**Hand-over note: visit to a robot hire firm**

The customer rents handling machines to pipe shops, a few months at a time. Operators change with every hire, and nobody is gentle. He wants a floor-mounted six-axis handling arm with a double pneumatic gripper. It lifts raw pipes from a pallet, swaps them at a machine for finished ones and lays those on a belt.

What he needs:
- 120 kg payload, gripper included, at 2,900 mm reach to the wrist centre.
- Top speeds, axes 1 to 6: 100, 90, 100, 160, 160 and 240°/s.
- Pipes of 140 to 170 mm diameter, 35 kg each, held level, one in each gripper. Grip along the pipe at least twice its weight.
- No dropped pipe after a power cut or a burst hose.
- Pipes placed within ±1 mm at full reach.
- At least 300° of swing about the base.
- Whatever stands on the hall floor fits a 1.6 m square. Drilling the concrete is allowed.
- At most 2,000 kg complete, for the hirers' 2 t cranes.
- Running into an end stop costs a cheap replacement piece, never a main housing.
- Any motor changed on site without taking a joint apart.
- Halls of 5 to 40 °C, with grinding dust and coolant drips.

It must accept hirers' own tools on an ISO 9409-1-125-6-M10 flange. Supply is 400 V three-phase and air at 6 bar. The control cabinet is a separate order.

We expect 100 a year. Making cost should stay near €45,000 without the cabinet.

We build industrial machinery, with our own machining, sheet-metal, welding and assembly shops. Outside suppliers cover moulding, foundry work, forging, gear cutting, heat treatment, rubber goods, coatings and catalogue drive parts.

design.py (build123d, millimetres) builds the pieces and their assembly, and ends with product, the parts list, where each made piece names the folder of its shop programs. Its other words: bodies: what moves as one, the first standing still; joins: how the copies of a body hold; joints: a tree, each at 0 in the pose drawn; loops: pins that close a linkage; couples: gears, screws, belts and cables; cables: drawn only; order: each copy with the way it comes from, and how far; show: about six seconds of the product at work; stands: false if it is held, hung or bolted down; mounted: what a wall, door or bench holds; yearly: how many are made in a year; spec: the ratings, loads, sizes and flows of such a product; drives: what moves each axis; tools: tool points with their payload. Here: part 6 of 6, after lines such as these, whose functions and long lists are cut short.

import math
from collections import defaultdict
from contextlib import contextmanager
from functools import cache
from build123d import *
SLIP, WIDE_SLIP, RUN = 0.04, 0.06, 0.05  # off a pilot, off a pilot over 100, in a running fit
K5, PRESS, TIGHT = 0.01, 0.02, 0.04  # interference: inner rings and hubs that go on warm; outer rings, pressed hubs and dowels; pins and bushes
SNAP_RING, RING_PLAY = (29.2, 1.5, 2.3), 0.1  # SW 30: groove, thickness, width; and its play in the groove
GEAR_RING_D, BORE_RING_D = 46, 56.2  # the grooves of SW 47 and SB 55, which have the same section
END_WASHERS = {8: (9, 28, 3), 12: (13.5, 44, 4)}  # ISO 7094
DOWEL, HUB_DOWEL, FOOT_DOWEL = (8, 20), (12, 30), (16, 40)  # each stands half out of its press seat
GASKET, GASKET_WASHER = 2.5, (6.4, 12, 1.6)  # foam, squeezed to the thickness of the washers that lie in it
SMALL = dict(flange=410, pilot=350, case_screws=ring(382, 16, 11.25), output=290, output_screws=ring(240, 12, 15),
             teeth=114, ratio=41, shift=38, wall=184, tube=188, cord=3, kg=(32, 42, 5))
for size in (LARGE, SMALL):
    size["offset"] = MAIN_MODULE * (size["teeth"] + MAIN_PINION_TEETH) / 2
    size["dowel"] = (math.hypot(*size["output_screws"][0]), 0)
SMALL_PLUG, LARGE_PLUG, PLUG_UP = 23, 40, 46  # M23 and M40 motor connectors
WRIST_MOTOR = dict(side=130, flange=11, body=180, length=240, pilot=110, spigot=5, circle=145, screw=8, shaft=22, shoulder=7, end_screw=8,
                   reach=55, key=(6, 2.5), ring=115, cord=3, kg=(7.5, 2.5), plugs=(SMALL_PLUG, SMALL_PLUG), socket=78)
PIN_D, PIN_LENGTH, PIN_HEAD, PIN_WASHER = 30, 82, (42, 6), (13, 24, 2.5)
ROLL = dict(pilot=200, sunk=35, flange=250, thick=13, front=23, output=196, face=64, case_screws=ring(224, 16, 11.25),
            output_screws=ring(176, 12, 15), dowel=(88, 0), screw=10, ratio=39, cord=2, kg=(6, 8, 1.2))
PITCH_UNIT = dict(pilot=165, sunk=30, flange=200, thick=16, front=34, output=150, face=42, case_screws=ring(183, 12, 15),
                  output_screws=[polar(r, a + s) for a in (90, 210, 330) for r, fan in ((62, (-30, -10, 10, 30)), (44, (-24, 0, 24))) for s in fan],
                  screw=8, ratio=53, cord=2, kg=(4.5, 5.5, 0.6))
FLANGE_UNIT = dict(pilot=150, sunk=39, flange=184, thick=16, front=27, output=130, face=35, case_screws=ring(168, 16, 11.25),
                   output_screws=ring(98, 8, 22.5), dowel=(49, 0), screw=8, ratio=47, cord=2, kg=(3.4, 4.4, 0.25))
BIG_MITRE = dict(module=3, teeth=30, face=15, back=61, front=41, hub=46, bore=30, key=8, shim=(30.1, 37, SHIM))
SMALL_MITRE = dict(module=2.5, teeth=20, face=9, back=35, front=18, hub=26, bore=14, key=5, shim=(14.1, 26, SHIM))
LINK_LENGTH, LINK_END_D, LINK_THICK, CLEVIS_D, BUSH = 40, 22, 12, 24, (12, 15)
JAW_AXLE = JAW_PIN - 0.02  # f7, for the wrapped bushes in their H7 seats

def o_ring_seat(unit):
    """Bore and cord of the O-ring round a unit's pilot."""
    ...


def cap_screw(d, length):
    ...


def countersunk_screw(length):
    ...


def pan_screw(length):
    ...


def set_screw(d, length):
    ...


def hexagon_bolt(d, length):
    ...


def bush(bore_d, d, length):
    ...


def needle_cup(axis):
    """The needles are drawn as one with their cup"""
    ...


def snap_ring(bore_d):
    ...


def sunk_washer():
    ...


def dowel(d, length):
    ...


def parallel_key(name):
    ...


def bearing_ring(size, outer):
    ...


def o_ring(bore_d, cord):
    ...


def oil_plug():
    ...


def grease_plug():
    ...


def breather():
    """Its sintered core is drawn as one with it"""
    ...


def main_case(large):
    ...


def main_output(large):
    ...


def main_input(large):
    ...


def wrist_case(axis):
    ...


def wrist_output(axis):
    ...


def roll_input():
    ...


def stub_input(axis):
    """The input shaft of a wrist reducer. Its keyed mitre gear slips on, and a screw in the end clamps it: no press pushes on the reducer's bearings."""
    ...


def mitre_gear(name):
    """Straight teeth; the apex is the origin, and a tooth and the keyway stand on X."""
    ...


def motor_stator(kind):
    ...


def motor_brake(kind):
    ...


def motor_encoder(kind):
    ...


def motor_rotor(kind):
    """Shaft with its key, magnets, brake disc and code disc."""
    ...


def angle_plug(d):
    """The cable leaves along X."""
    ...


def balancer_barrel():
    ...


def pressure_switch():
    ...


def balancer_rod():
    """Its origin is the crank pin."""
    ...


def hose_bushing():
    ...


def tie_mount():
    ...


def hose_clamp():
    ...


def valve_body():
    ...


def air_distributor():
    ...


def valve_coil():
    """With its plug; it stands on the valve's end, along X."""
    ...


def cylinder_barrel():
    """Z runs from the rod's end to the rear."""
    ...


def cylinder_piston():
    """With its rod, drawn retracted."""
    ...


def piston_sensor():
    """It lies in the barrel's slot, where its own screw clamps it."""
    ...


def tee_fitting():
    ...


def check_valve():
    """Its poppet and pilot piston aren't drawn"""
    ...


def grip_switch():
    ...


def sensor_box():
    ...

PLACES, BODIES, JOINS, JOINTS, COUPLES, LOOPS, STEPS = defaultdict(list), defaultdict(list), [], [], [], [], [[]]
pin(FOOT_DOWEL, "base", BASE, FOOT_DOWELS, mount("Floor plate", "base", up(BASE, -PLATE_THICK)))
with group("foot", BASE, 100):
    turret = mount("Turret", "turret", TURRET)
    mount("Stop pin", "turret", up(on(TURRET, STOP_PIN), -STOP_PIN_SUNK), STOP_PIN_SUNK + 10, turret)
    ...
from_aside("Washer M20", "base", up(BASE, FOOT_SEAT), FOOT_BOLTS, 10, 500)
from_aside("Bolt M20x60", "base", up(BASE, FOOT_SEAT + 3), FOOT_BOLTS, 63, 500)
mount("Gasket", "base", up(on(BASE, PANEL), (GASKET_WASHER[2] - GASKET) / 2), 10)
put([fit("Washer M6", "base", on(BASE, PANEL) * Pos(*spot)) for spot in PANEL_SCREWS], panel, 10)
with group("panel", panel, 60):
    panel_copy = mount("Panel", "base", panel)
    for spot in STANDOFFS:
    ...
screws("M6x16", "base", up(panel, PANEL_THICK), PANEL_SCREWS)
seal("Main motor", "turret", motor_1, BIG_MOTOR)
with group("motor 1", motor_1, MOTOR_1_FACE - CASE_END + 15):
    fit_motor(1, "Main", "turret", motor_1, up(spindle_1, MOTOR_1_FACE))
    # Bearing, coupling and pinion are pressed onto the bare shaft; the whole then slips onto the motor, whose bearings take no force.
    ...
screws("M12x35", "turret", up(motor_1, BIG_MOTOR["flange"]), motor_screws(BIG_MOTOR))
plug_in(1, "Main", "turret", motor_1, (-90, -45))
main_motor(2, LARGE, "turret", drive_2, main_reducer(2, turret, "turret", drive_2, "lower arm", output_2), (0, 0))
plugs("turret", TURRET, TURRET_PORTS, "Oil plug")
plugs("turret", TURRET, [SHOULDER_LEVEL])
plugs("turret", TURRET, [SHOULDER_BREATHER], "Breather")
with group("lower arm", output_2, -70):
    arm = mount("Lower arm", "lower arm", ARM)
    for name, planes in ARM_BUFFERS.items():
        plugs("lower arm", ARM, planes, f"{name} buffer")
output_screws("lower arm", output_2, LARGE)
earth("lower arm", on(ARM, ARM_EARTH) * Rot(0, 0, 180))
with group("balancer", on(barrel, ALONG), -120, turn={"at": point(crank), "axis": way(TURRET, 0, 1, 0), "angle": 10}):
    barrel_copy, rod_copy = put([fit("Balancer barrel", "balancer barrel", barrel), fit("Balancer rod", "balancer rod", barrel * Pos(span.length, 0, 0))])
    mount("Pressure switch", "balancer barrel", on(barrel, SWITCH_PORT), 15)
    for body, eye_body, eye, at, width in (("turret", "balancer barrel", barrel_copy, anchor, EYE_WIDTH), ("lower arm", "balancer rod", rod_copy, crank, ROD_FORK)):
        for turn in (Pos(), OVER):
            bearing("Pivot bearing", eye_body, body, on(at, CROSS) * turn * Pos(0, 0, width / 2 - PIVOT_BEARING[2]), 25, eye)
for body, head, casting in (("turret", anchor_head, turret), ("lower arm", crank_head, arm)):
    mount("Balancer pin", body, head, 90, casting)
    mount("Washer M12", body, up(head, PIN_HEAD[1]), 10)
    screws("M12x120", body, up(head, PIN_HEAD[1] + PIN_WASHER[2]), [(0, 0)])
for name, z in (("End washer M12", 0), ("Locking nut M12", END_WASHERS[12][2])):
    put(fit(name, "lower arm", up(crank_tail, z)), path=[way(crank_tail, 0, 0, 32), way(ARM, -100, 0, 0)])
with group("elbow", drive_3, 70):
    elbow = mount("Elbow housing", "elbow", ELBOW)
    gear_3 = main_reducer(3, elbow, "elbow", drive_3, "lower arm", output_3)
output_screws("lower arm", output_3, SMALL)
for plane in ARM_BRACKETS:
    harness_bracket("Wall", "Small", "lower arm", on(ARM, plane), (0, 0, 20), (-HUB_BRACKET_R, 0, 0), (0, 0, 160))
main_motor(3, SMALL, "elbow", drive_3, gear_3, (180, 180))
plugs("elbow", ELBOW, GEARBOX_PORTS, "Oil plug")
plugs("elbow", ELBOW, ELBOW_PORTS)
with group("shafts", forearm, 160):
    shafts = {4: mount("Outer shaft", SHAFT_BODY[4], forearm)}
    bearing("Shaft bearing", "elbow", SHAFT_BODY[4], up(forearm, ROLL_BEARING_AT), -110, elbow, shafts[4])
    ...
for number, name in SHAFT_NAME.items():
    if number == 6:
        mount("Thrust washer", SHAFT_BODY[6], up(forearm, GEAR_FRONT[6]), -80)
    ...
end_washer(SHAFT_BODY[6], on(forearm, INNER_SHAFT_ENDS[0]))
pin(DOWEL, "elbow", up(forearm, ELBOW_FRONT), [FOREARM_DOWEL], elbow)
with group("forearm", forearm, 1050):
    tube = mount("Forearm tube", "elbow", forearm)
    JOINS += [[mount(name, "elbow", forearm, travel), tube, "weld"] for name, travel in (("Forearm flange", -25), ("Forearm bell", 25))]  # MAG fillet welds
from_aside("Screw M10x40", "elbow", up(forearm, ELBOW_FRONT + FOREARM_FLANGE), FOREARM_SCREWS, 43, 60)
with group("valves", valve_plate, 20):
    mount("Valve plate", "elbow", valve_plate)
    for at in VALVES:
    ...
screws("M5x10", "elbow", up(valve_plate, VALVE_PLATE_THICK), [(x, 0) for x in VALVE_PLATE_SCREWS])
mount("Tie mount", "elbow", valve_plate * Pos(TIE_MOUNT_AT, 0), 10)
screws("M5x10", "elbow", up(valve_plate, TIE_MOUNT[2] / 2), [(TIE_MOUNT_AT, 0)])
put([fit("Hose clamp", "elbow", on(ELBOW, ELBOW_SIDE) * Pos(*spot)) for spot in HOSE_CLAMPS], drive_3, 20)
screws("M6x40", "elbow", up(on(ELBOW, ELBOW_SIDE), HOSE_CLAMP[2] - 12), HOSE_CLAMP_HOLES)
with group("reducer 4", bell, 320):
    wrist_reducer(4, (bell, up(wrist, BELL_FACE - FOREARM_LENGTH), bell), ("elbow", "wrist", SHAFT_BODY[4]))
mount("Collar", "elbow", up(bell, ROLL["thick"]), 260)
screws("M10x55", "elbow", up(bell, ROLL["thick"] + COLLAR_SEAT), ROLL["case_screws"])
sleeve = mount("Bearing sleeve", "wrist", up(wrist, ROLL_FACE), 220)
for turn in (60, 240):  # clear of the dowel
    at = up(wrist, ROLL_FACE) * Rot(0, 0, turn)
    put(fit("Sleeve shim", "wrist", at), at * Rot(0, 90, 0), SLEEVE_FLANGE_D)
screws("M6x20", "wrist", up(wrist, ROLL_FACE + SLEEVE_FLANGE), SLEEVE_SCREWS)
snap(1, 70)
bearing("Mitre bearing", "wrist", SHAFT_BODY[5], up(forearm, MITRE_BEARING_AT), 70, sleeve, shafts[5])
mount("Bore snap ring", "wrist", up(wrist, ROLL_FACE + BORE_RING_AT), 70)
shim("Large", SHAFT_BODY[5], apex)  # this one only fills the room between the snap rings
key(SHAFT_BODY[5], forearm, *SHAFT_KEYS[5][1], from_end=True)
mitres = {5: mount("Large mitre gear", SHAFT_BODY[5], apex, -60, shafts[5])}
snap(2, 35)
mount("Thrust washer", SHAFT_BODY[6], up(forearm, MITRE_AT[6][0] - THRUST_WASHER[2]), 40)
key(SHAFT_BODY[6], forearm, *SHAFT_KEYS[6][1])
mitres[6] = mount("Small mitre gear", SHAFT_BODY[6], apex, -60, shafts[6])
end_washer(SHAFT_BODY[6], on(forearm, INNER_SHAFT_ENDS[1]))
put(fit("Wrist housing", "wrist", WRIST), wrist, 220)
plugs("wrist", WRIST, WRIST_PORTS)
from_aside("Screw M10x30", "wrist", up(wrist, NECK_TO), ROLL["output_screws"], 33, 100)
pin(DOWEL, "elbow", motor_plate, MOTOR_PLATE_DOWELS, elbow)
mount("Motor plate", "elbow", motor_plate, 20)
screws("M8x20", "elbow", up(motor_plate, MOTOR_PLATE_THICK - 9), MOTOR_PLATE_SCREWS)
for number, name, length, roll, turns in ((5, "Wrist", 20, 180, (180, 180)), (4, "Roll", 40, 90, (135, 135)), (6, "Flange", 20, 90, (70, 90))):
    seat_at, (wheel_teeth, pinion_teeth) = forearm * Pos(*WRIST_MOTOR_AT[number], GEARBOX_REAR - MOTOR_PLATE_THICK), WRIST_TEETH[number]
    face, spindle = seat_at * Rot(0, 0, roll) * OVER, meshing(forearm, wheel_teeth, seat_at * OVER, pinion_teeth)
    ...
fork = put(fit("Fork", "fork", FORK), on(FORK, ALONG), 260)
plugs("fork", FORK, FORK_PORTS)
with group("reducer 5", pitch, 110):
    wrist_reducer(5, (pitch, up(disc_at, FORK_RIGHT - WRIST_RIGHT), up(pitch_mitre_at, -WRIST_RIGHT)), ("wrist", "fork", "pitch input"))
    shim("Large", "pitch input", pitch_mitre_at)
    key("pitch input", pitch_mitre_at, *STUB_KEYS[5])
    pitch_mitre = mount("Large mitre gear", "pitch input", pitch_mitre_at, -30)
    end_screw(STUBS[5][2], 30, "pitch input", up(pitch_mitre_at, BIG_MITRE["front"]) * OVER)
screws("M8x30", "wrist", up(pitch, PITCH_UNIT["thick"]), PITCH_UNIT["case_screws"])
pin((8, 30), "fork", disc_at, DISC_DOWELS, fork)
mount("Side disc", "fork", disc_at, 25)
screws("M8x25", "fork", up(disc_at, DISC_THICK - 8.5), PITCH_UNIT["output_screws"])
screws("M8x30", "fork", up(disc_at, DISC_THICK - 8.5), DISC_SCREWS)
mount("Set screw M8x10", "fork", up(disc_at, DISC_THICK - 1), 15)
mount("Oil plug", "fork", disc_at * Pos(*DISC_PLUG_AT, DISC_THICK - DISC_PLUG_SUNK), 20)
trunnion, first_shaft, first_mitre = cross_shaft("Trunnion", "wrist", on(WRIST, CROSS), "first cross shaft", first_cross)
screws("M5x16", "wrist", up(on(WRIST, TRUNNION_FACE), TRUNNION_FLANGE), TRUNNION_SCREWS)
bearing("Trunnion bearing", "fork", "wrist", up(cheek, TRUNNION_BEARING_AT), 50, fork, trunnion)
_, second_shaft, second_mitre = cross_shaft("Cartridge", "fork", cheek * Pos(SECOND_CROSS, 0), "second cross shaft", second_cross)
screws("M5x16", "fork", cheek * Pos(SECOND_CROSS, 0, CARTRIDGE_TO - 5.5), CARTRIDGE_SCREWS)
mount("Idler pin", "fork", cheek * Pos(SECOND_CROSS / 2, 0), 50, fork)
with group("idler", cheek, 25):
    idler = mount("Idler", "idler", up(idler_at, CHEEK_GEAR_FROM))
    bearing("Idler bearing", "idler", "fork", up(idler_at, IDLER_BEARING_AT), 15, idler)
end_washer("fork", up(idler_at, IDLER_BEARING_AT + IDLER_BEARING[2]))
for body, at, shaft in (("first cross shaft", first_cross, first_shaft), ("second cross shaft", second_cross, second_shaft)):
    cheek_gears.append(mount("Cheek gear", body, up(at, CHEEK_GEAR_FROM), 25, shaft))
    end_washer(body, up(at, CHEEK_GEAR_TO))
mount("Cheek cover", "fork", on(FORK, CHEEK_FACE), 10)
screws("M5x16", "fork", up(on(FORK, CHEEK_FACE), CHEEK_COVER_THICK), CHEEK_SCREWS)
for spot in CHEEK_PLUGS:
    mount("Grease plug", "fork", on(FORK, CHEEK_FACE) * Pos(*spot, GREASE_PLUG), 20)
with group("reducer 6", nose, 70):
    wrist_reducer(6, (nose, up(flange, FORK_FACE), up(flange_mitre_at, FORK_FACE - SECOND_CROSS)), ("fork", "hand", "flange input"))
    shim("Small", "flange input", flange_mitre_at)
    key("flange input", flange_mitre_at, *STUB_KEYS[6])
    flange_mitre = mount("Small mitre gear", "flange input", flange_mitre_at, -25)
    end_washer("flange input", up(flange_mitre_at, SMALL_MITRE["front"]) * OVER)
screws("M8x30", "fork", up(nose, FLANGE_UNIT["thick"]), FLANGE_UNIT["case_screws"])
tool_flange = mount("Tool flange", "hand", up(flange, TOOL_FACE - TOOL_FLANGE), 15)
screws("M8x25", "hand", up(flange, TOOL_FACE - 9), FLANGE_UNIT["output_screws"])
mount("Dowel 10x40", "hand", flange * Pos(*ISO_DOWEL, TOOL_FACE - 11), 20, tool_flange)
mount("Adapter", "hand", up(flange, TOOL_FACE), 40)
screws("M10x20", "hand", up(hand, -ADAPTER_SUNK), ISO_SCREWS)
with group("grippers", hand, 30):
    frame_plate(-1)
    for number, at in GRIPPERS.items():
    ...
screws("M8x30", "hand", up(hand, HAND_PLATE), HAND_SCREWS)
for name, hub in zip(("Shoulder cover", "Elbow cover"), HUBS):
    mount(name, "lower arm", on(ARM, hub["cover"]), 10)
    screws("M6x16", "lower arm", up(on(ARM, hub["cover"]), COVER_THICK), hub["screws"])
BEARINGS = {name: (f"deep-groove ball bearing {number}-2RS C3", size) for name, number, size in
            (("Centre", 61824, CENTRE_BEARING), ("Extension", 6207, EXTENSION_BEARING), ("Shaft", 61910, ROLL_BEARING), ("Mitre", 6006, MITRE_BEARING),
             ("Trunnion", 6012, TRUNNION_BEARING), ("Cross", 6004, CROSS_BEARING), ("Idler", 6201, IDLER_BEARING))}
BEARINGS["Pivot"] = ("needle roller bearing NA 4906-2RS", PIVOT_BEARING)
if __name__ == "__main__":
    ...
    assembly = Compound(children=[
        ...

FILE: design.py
        *[at * bearing_ring(BEARINGS["Extension"][1], outer=False) for at in PLACES["Extension bearing inner ring"]],  # Extension bearing inner ring
        *[at * parallel_key("Large key") for at in PLACES["Large key"]],  # Large key
        *[at * angle_plug(SMALL_PLUG) for at in PLACES["Motor plug"]],  # Motor plug
        *[at * angle_plug(LARGE_PLUG) for at in PLACES["Power plug"]],  # Power plug
        *[at * main_case(True) for at in PLACES["Shoulder reducer case"]],  # Shoulder reducer case
        *[at * oil_plug() for at in PLACES["Oil plug"]],  # Oil plug
        *[at * grease_plug() for at in PLACES["Grease plug"]],  # Grease plug
        *[at * breather() for at in PLACES["Breather"]],  # Breather
        *[at * balancer_barrel() for at in PLACES["Balancer barrel"]],  # Balancer barrel
        *[at * balancer_rod() for at in PLACES["Balancer rod"]],  # Balancer rod
        *[at * pressure_switch() for at in PLACES["Pressure switch"]],  # Pressure switch
        *[at * bearing_ring(BEARINGS["Pivot"][1], outer=True) for at in PLACES["Pivot bearing outer ring"]],  # Pivot bearing outer ring
        *[at * bearing_ring(BEARINGS["Pivot"][1], outer=False) for at in PLACES["Pivot bearing inner ring"]],  # Pivot bearing inner ring
        *[at * main_case(False) for at in PLACES["Elbow reducer case"]],  # Elbow reducer case
        *[at * main_output(False) for at in PLACES["Small reducer output"]],  # Small reducer output
        *[at * main_input(False) for at in PLACES["Small reducer input"]],  # Small reducer input
        *[at * o_ring(*o_ring_seat(SMALL)) for at in PLACES["Small O-ring"]],  # Small O-ring
        *[at * bearing_ring(BEARINGS["Shaft"][1], outer=True) for at in PLACES["Shaft bearing outer ring"]],  # Shaft bearing outer ring
        *[at * bearing_ring(BEARINGS["Shaft"][1], outer=False) for at in PLACES["Shaft bearing inner ring"]],  # Shaft bearing inner ring
        *[at * needle_cup(5) for at in PLACES["Large needle cup"]],  # Large needle cup
        *[at * needle_cup(6) for at in PLACES["Small needle cup"]],  # Small needle cup
        *[at * parallel_key("Key") for at in PLACES["Key"]],  # Key
        *[at * parallel_key("Mitre key") for at in PLACES["Mitre key"]],  # Mitre key
        *[at * parallel_key("Roll key") for at in PLACES["Roll key"]],  # Roll key
        *[at * snap_ring(SNAP_RING[0]) for at in PLACES["Snap ring"]],  # Snap ring
        *[at * snap_ring(GEAR_RING_D) for at in PLACES["Large snap ring"]],  # Large snap ring
        *[at * snap_ring(BORE_RING_D - 2 * SNAP_RING[2]) for at in PLACES["Bore snap ring"]],  # Bore snap ring
        *[at * sunk_washer() for at in PLACES["Sunk washer"]],  # Sunk washer
        *[at * o_ring(*o_ring_seat(WRIST_MOTOR)) for at in PLACES["Wrist motor O-ring"]],  # Wrist motor O-ring
        *[at * motor_stator("Wrist") for at in PLACES["Wrist motor stator"]],  # Wrist motor stator
        *[at * motor_brake("Wrist") for at in PLACES["Wrist motor brake"]],  # Wrist motor brake
        *[at * motor_encoder("Wrist") for at in PLACES["Wrist motor encoder"]],  # Wrist motor encoder
        *[at * motor_rotor("Wrist") for at in PLACES["Wrist motor rotor"]],  # Wrist motor rotor
        *[at * valve_body() for at in PLACES["Valve"]],  # Valve
        *[at * valve_coil() for at in PLACES["Valve coil"]],  # Valve coil
        *[at * air_distributor() for at in PLACES["Air distributor"]],  # Air distributor
        *[at * hose_clamp() for at in PLACES["Hose clamp"]],  # Hose clamp
        *[at * tie_mount() for at in PLACES["Tie mount"]],  # Tie mount
        *[at * wrist_case(4) for at in PLACES["Roll reducer case"]],  # Roll reducer case
        *[at * wrist_output(4) for at in PLACES["Roll reducer output"]],  # Roll reducer output
        *[at * roll_input() for at in PLACES["Roll reducer input"]],  # Roll reducer input
        *[at * o_ring(*o_ring_seat(ROLL)) for at in PLACES["Roll O-ring"]],  # Roll O-ring
        *[at * bearing_ring(BEARINGS["Mitre"][1], outer=True) for at in PLACES["Mitre bearing outer ring"]],  # Mitre bearing outer ring
        *[at * bearing_ring(BEARINGS["Mitre"][1], outer=False) for at in PLACES["Mitre bearing inner ring"]],  # Mitre bearing inner ring
        *[at * mitre_gear("Large") for at in PLACES["Large mitre gear"]],  # Large mitre gear
        *[at * mitre_gear("Small") for at in PLACES["Small mitre gear"]],  # Small mitre gear
        *[at * bush(*BIG_MITRE["shim"]) for at in PLACES["Large shim"]],  # Large shim
        *[at * bush(*SMALL_MITRE["shim"]) for at in PLACES["Small shim"]],  # Small shim
        *[at * wrist_case(5) for at in PLACES["Pitch reducer case"]],  # Pitch reducer case
        *[at * wrist_output(5) for at in PLACES["Pitch reducer output"]],  # Pitch reducer output
        *[at * stub_input(5) for at in PLACES["Pitch reducer input"]],  # Pitch reducer input
        *[at * o_ring(*o_ring_seat(PITCH_UNIT)) for at in PLACES["Pitch O-ring"]],  # Pitch O-ring
        *[at * bearing_ring(BEARINGS["Cross"][1], outer=True) for at in PLACES["Cross bearing outer ring"]],  # Cross bearing outer ring
        *[at * bearing_ring(BEARINGS["Cross"][1], outer=False) for at in PLACES["Cross bearing inner ring"]],  # Cross bearing inner ring
        *[at * bearing_ring(BEARINGS["Trunnion"][1], outer=True) for at in PLACES["Trunnion bearing outer ring"]],  # Trunnion bearing outer ring
        *[at * bearing_ring(BEARINGS["Trunnion"][1], outer=False) for at in PLACES["Trunnion bearing inner ring"]],  # Trunnion bearing inner ring
        *[at * bearing_ring(BEARINGS["Idler"][1], outer=True) for at in PLACES["Idler bearing outer ring"]],  # Idler bearing outer ring
        *[at * bearing_ring(BEARINGS["Idler"][1], outer=False) for at in PLACES["Idler bearing inner ring"]],  # Idler bearing inner ring
        *[at * wrist_case(6) for at in PLACES["Flange reducer case"]],  # Flange reducer case
        *[at * wrist_output(6) for at in PLACES["Flange reducer output"]],  # Flange reducer output
        *[at * stub_input(6) for at in PLACES["Flange reducer input"]],  # Flange reducer input
        *[at * o_ring(*o_ring_seat(FLANGE_UNIT)) for at in PLACES["Flange O-ring"]],  # Flange O-ring
        *[at * hose_bushing() for at in PLACES["Hose bushing"]],  # Hose bushing
        *[at * cylinder_barrel() for at in PLACES["Cylinder barrel"]],  # Cylinder barrel
        *[at * cylinder_piston() for at in PLACES["Cylinder piston"]],  # Cylinder piston
        *[at * bush(JAW_AXLE + RUN, BUSH[0] + TIGHT, BUSH[1]) for at in PLACES["Bush"]],  # Bush
        *[at * tee_fitting() for at in PLACES["Tee fitting"]],  # Tee fitting
        *[at * check_valve() for at in PLACES["Check valve"]],  # Check valve
        *[at * grip_switch() for at in PLACES["Grip switch"]],  # Grip switch
        *[at * piston_sensor() for at in PLACES["Piston sensor"]],  # Piston sensor
        *[at * sensor_box() for at in PLACES["Sensor box"]],  # Sensor box
        *[at * hexagon_bolt(20, 60) for at in PLACES["Bolt M20x60"]],  # Bolt M20x60
        *[at * countersunk_screw(12) for at in PLACES["Countersunk screw M4x12"]],  # Countersunk screw M4x12
        *[at * dowel(*DOWEL) for at in PLACES["Dowel 8x20"]],  # Dowel 8x20
        *[at * dowel(8, 30) for at in PLACES["Dowel 8x30"]],  # Dowel 8x30
        *[at * dowel(10, 24) for at in PLACES["Dowel 10x24"]],  # Dowel 10x24
        *[at * dowel(10, 40) for at in PLACES["Dowel 10x40"]],  # Dowel 10x40
        *[at * dowel(JAW_AXLE, 90) for at in PLACES["Dowel 10x90"]],  # Dowel 10x90
        *[at * dowel(*HUB_DOWEL) for at in PLACES["Dowel 12x30"]],  # Dowel 12x30
        *[at * dowel(*FOOT_DOWEL) for at in PLACES["Dowel 16x40"]],  # Dowel 16x40
        *[at * pan_screw(6) for at in PLACES["Pan screw M3x6"]],  # Pan screw M3x6
        *[at * cap_screw(4, 8) for at in PLACES["Screw M4x8"]],  # Screw M4x8
        *[at * cap_screw(4, 20) for at in PLACES["Screw M4x20"]],  # Screw M4x20
        *[at * cap_screw(5, 10) for at in PLACES["Screw M5x10"]],  # Screw M5x10
        *[at * cap_screw(5, 16) for at in PLACES["Screw M5x16"]],  # Screw M5x16
        *[at * cap_screw(6, 12) for at in PLACES["Screw M6x12"]],  # Screw M6x12
        *[at * cap_screw(6, 16) for at in PLACES["Screw M6x16"]],  # Screw M6x16
        *[at * cap_screw(6, 20) for at in PLACES["Screw M6x20"]],  # Screw M6x20
        *[at * cap_screw(6, 25) for at in PLACES["Screw M6x25"]],  # Screw M6x25
        *[at * cap_screw(6, 30) for at in PLACES["Screw M6x30"]],  # Screw M6x30
        *[at * cap_screw(6, 35) for at in PLACES["Screw M6x35"]],  # Screw M6x35
        *[at * cap_screw(6, 40) for at in PLACES["Screw M6x40"]],  # Screw M6x40
        *[at * cap_screw(8, 16) for at in PLACES["Screw M8x16"]],  # Screw M8x16
        *[at * cap_screw(8, 20) for at in PLACES["Screw M8x20"]],  # Screw M8x20
        *[at * cap_screw(8, 25) for at in PLACES["Screw M8x25"]],  # Screw M8x25
        *[at * cap_screw(8, 30) for at in PLACES["Screw M8x30"]],  # Screw M8x30
        *[at * cap_screw(8, 40) for at in PLACES["Screw M8x40"]],  # Screw M8x40
        *[at * cap_screw(10, 20) for at in PLACES["Screw M10x20"]],  # Screw M10x20
        *[at * cap_screw(10, 30) for at in PLACES["Screw M10x30"]],  # Screw M10x30
        *[at * cap_screw(10, 40) for at in PLACES["Screw M10x40"]],  # Screw M10x40
        *[at * cap_screw(10, 55) for at in PLACES["Screw M10x55"]],  # Screw M10x55
        *[at * cap_screw(12, 30) for at in PLACES["Screw M12x30"]],  # Screw M12x30
        *[at * cap_screw(12, 35) for at in PLACES["Screw M12x35"]],  # Screw M12x35
        *[at * cap_screw(12, 50) for at in PLACES["Screw M12x50"]],  # Screw M12x50
        *[at * cap_screw(12, 120) for at in PLACES["Screw M12x120"]],  # Screw M12x120
        *[at * cap_screw(12, 240) for at in PLACES["Screw M12x240"]],  # Screw M12x240
        *[at * cap_screw(16, 50) for at in PLACES["Screw M16x50"]],  # Screw M16x50
        *[at * set_screw(8, 10) for at in PLACES["Set screw M8x10"]],  # Set screw M8x10
        *[at * bush(*GASKET_WASHER) for at in PLACES["Washer M6"]],  # Washer M6
        *[at * bush(*PIN_WASHER) for at in PLACES["Washer M12"]],  # Washer M12
        *[at * bush(21, 37, 3) for at in PLACES["Washer M20"]],  # Washer M20
        *[at * bush(*END_WASHERS[8]) for at in PLACES["End washer M8"]],  # End washer M8
        *[at * bush(*END_WASHERS[12]) for at in PLACES["End washer M12"]],  # End washer M12
    ])
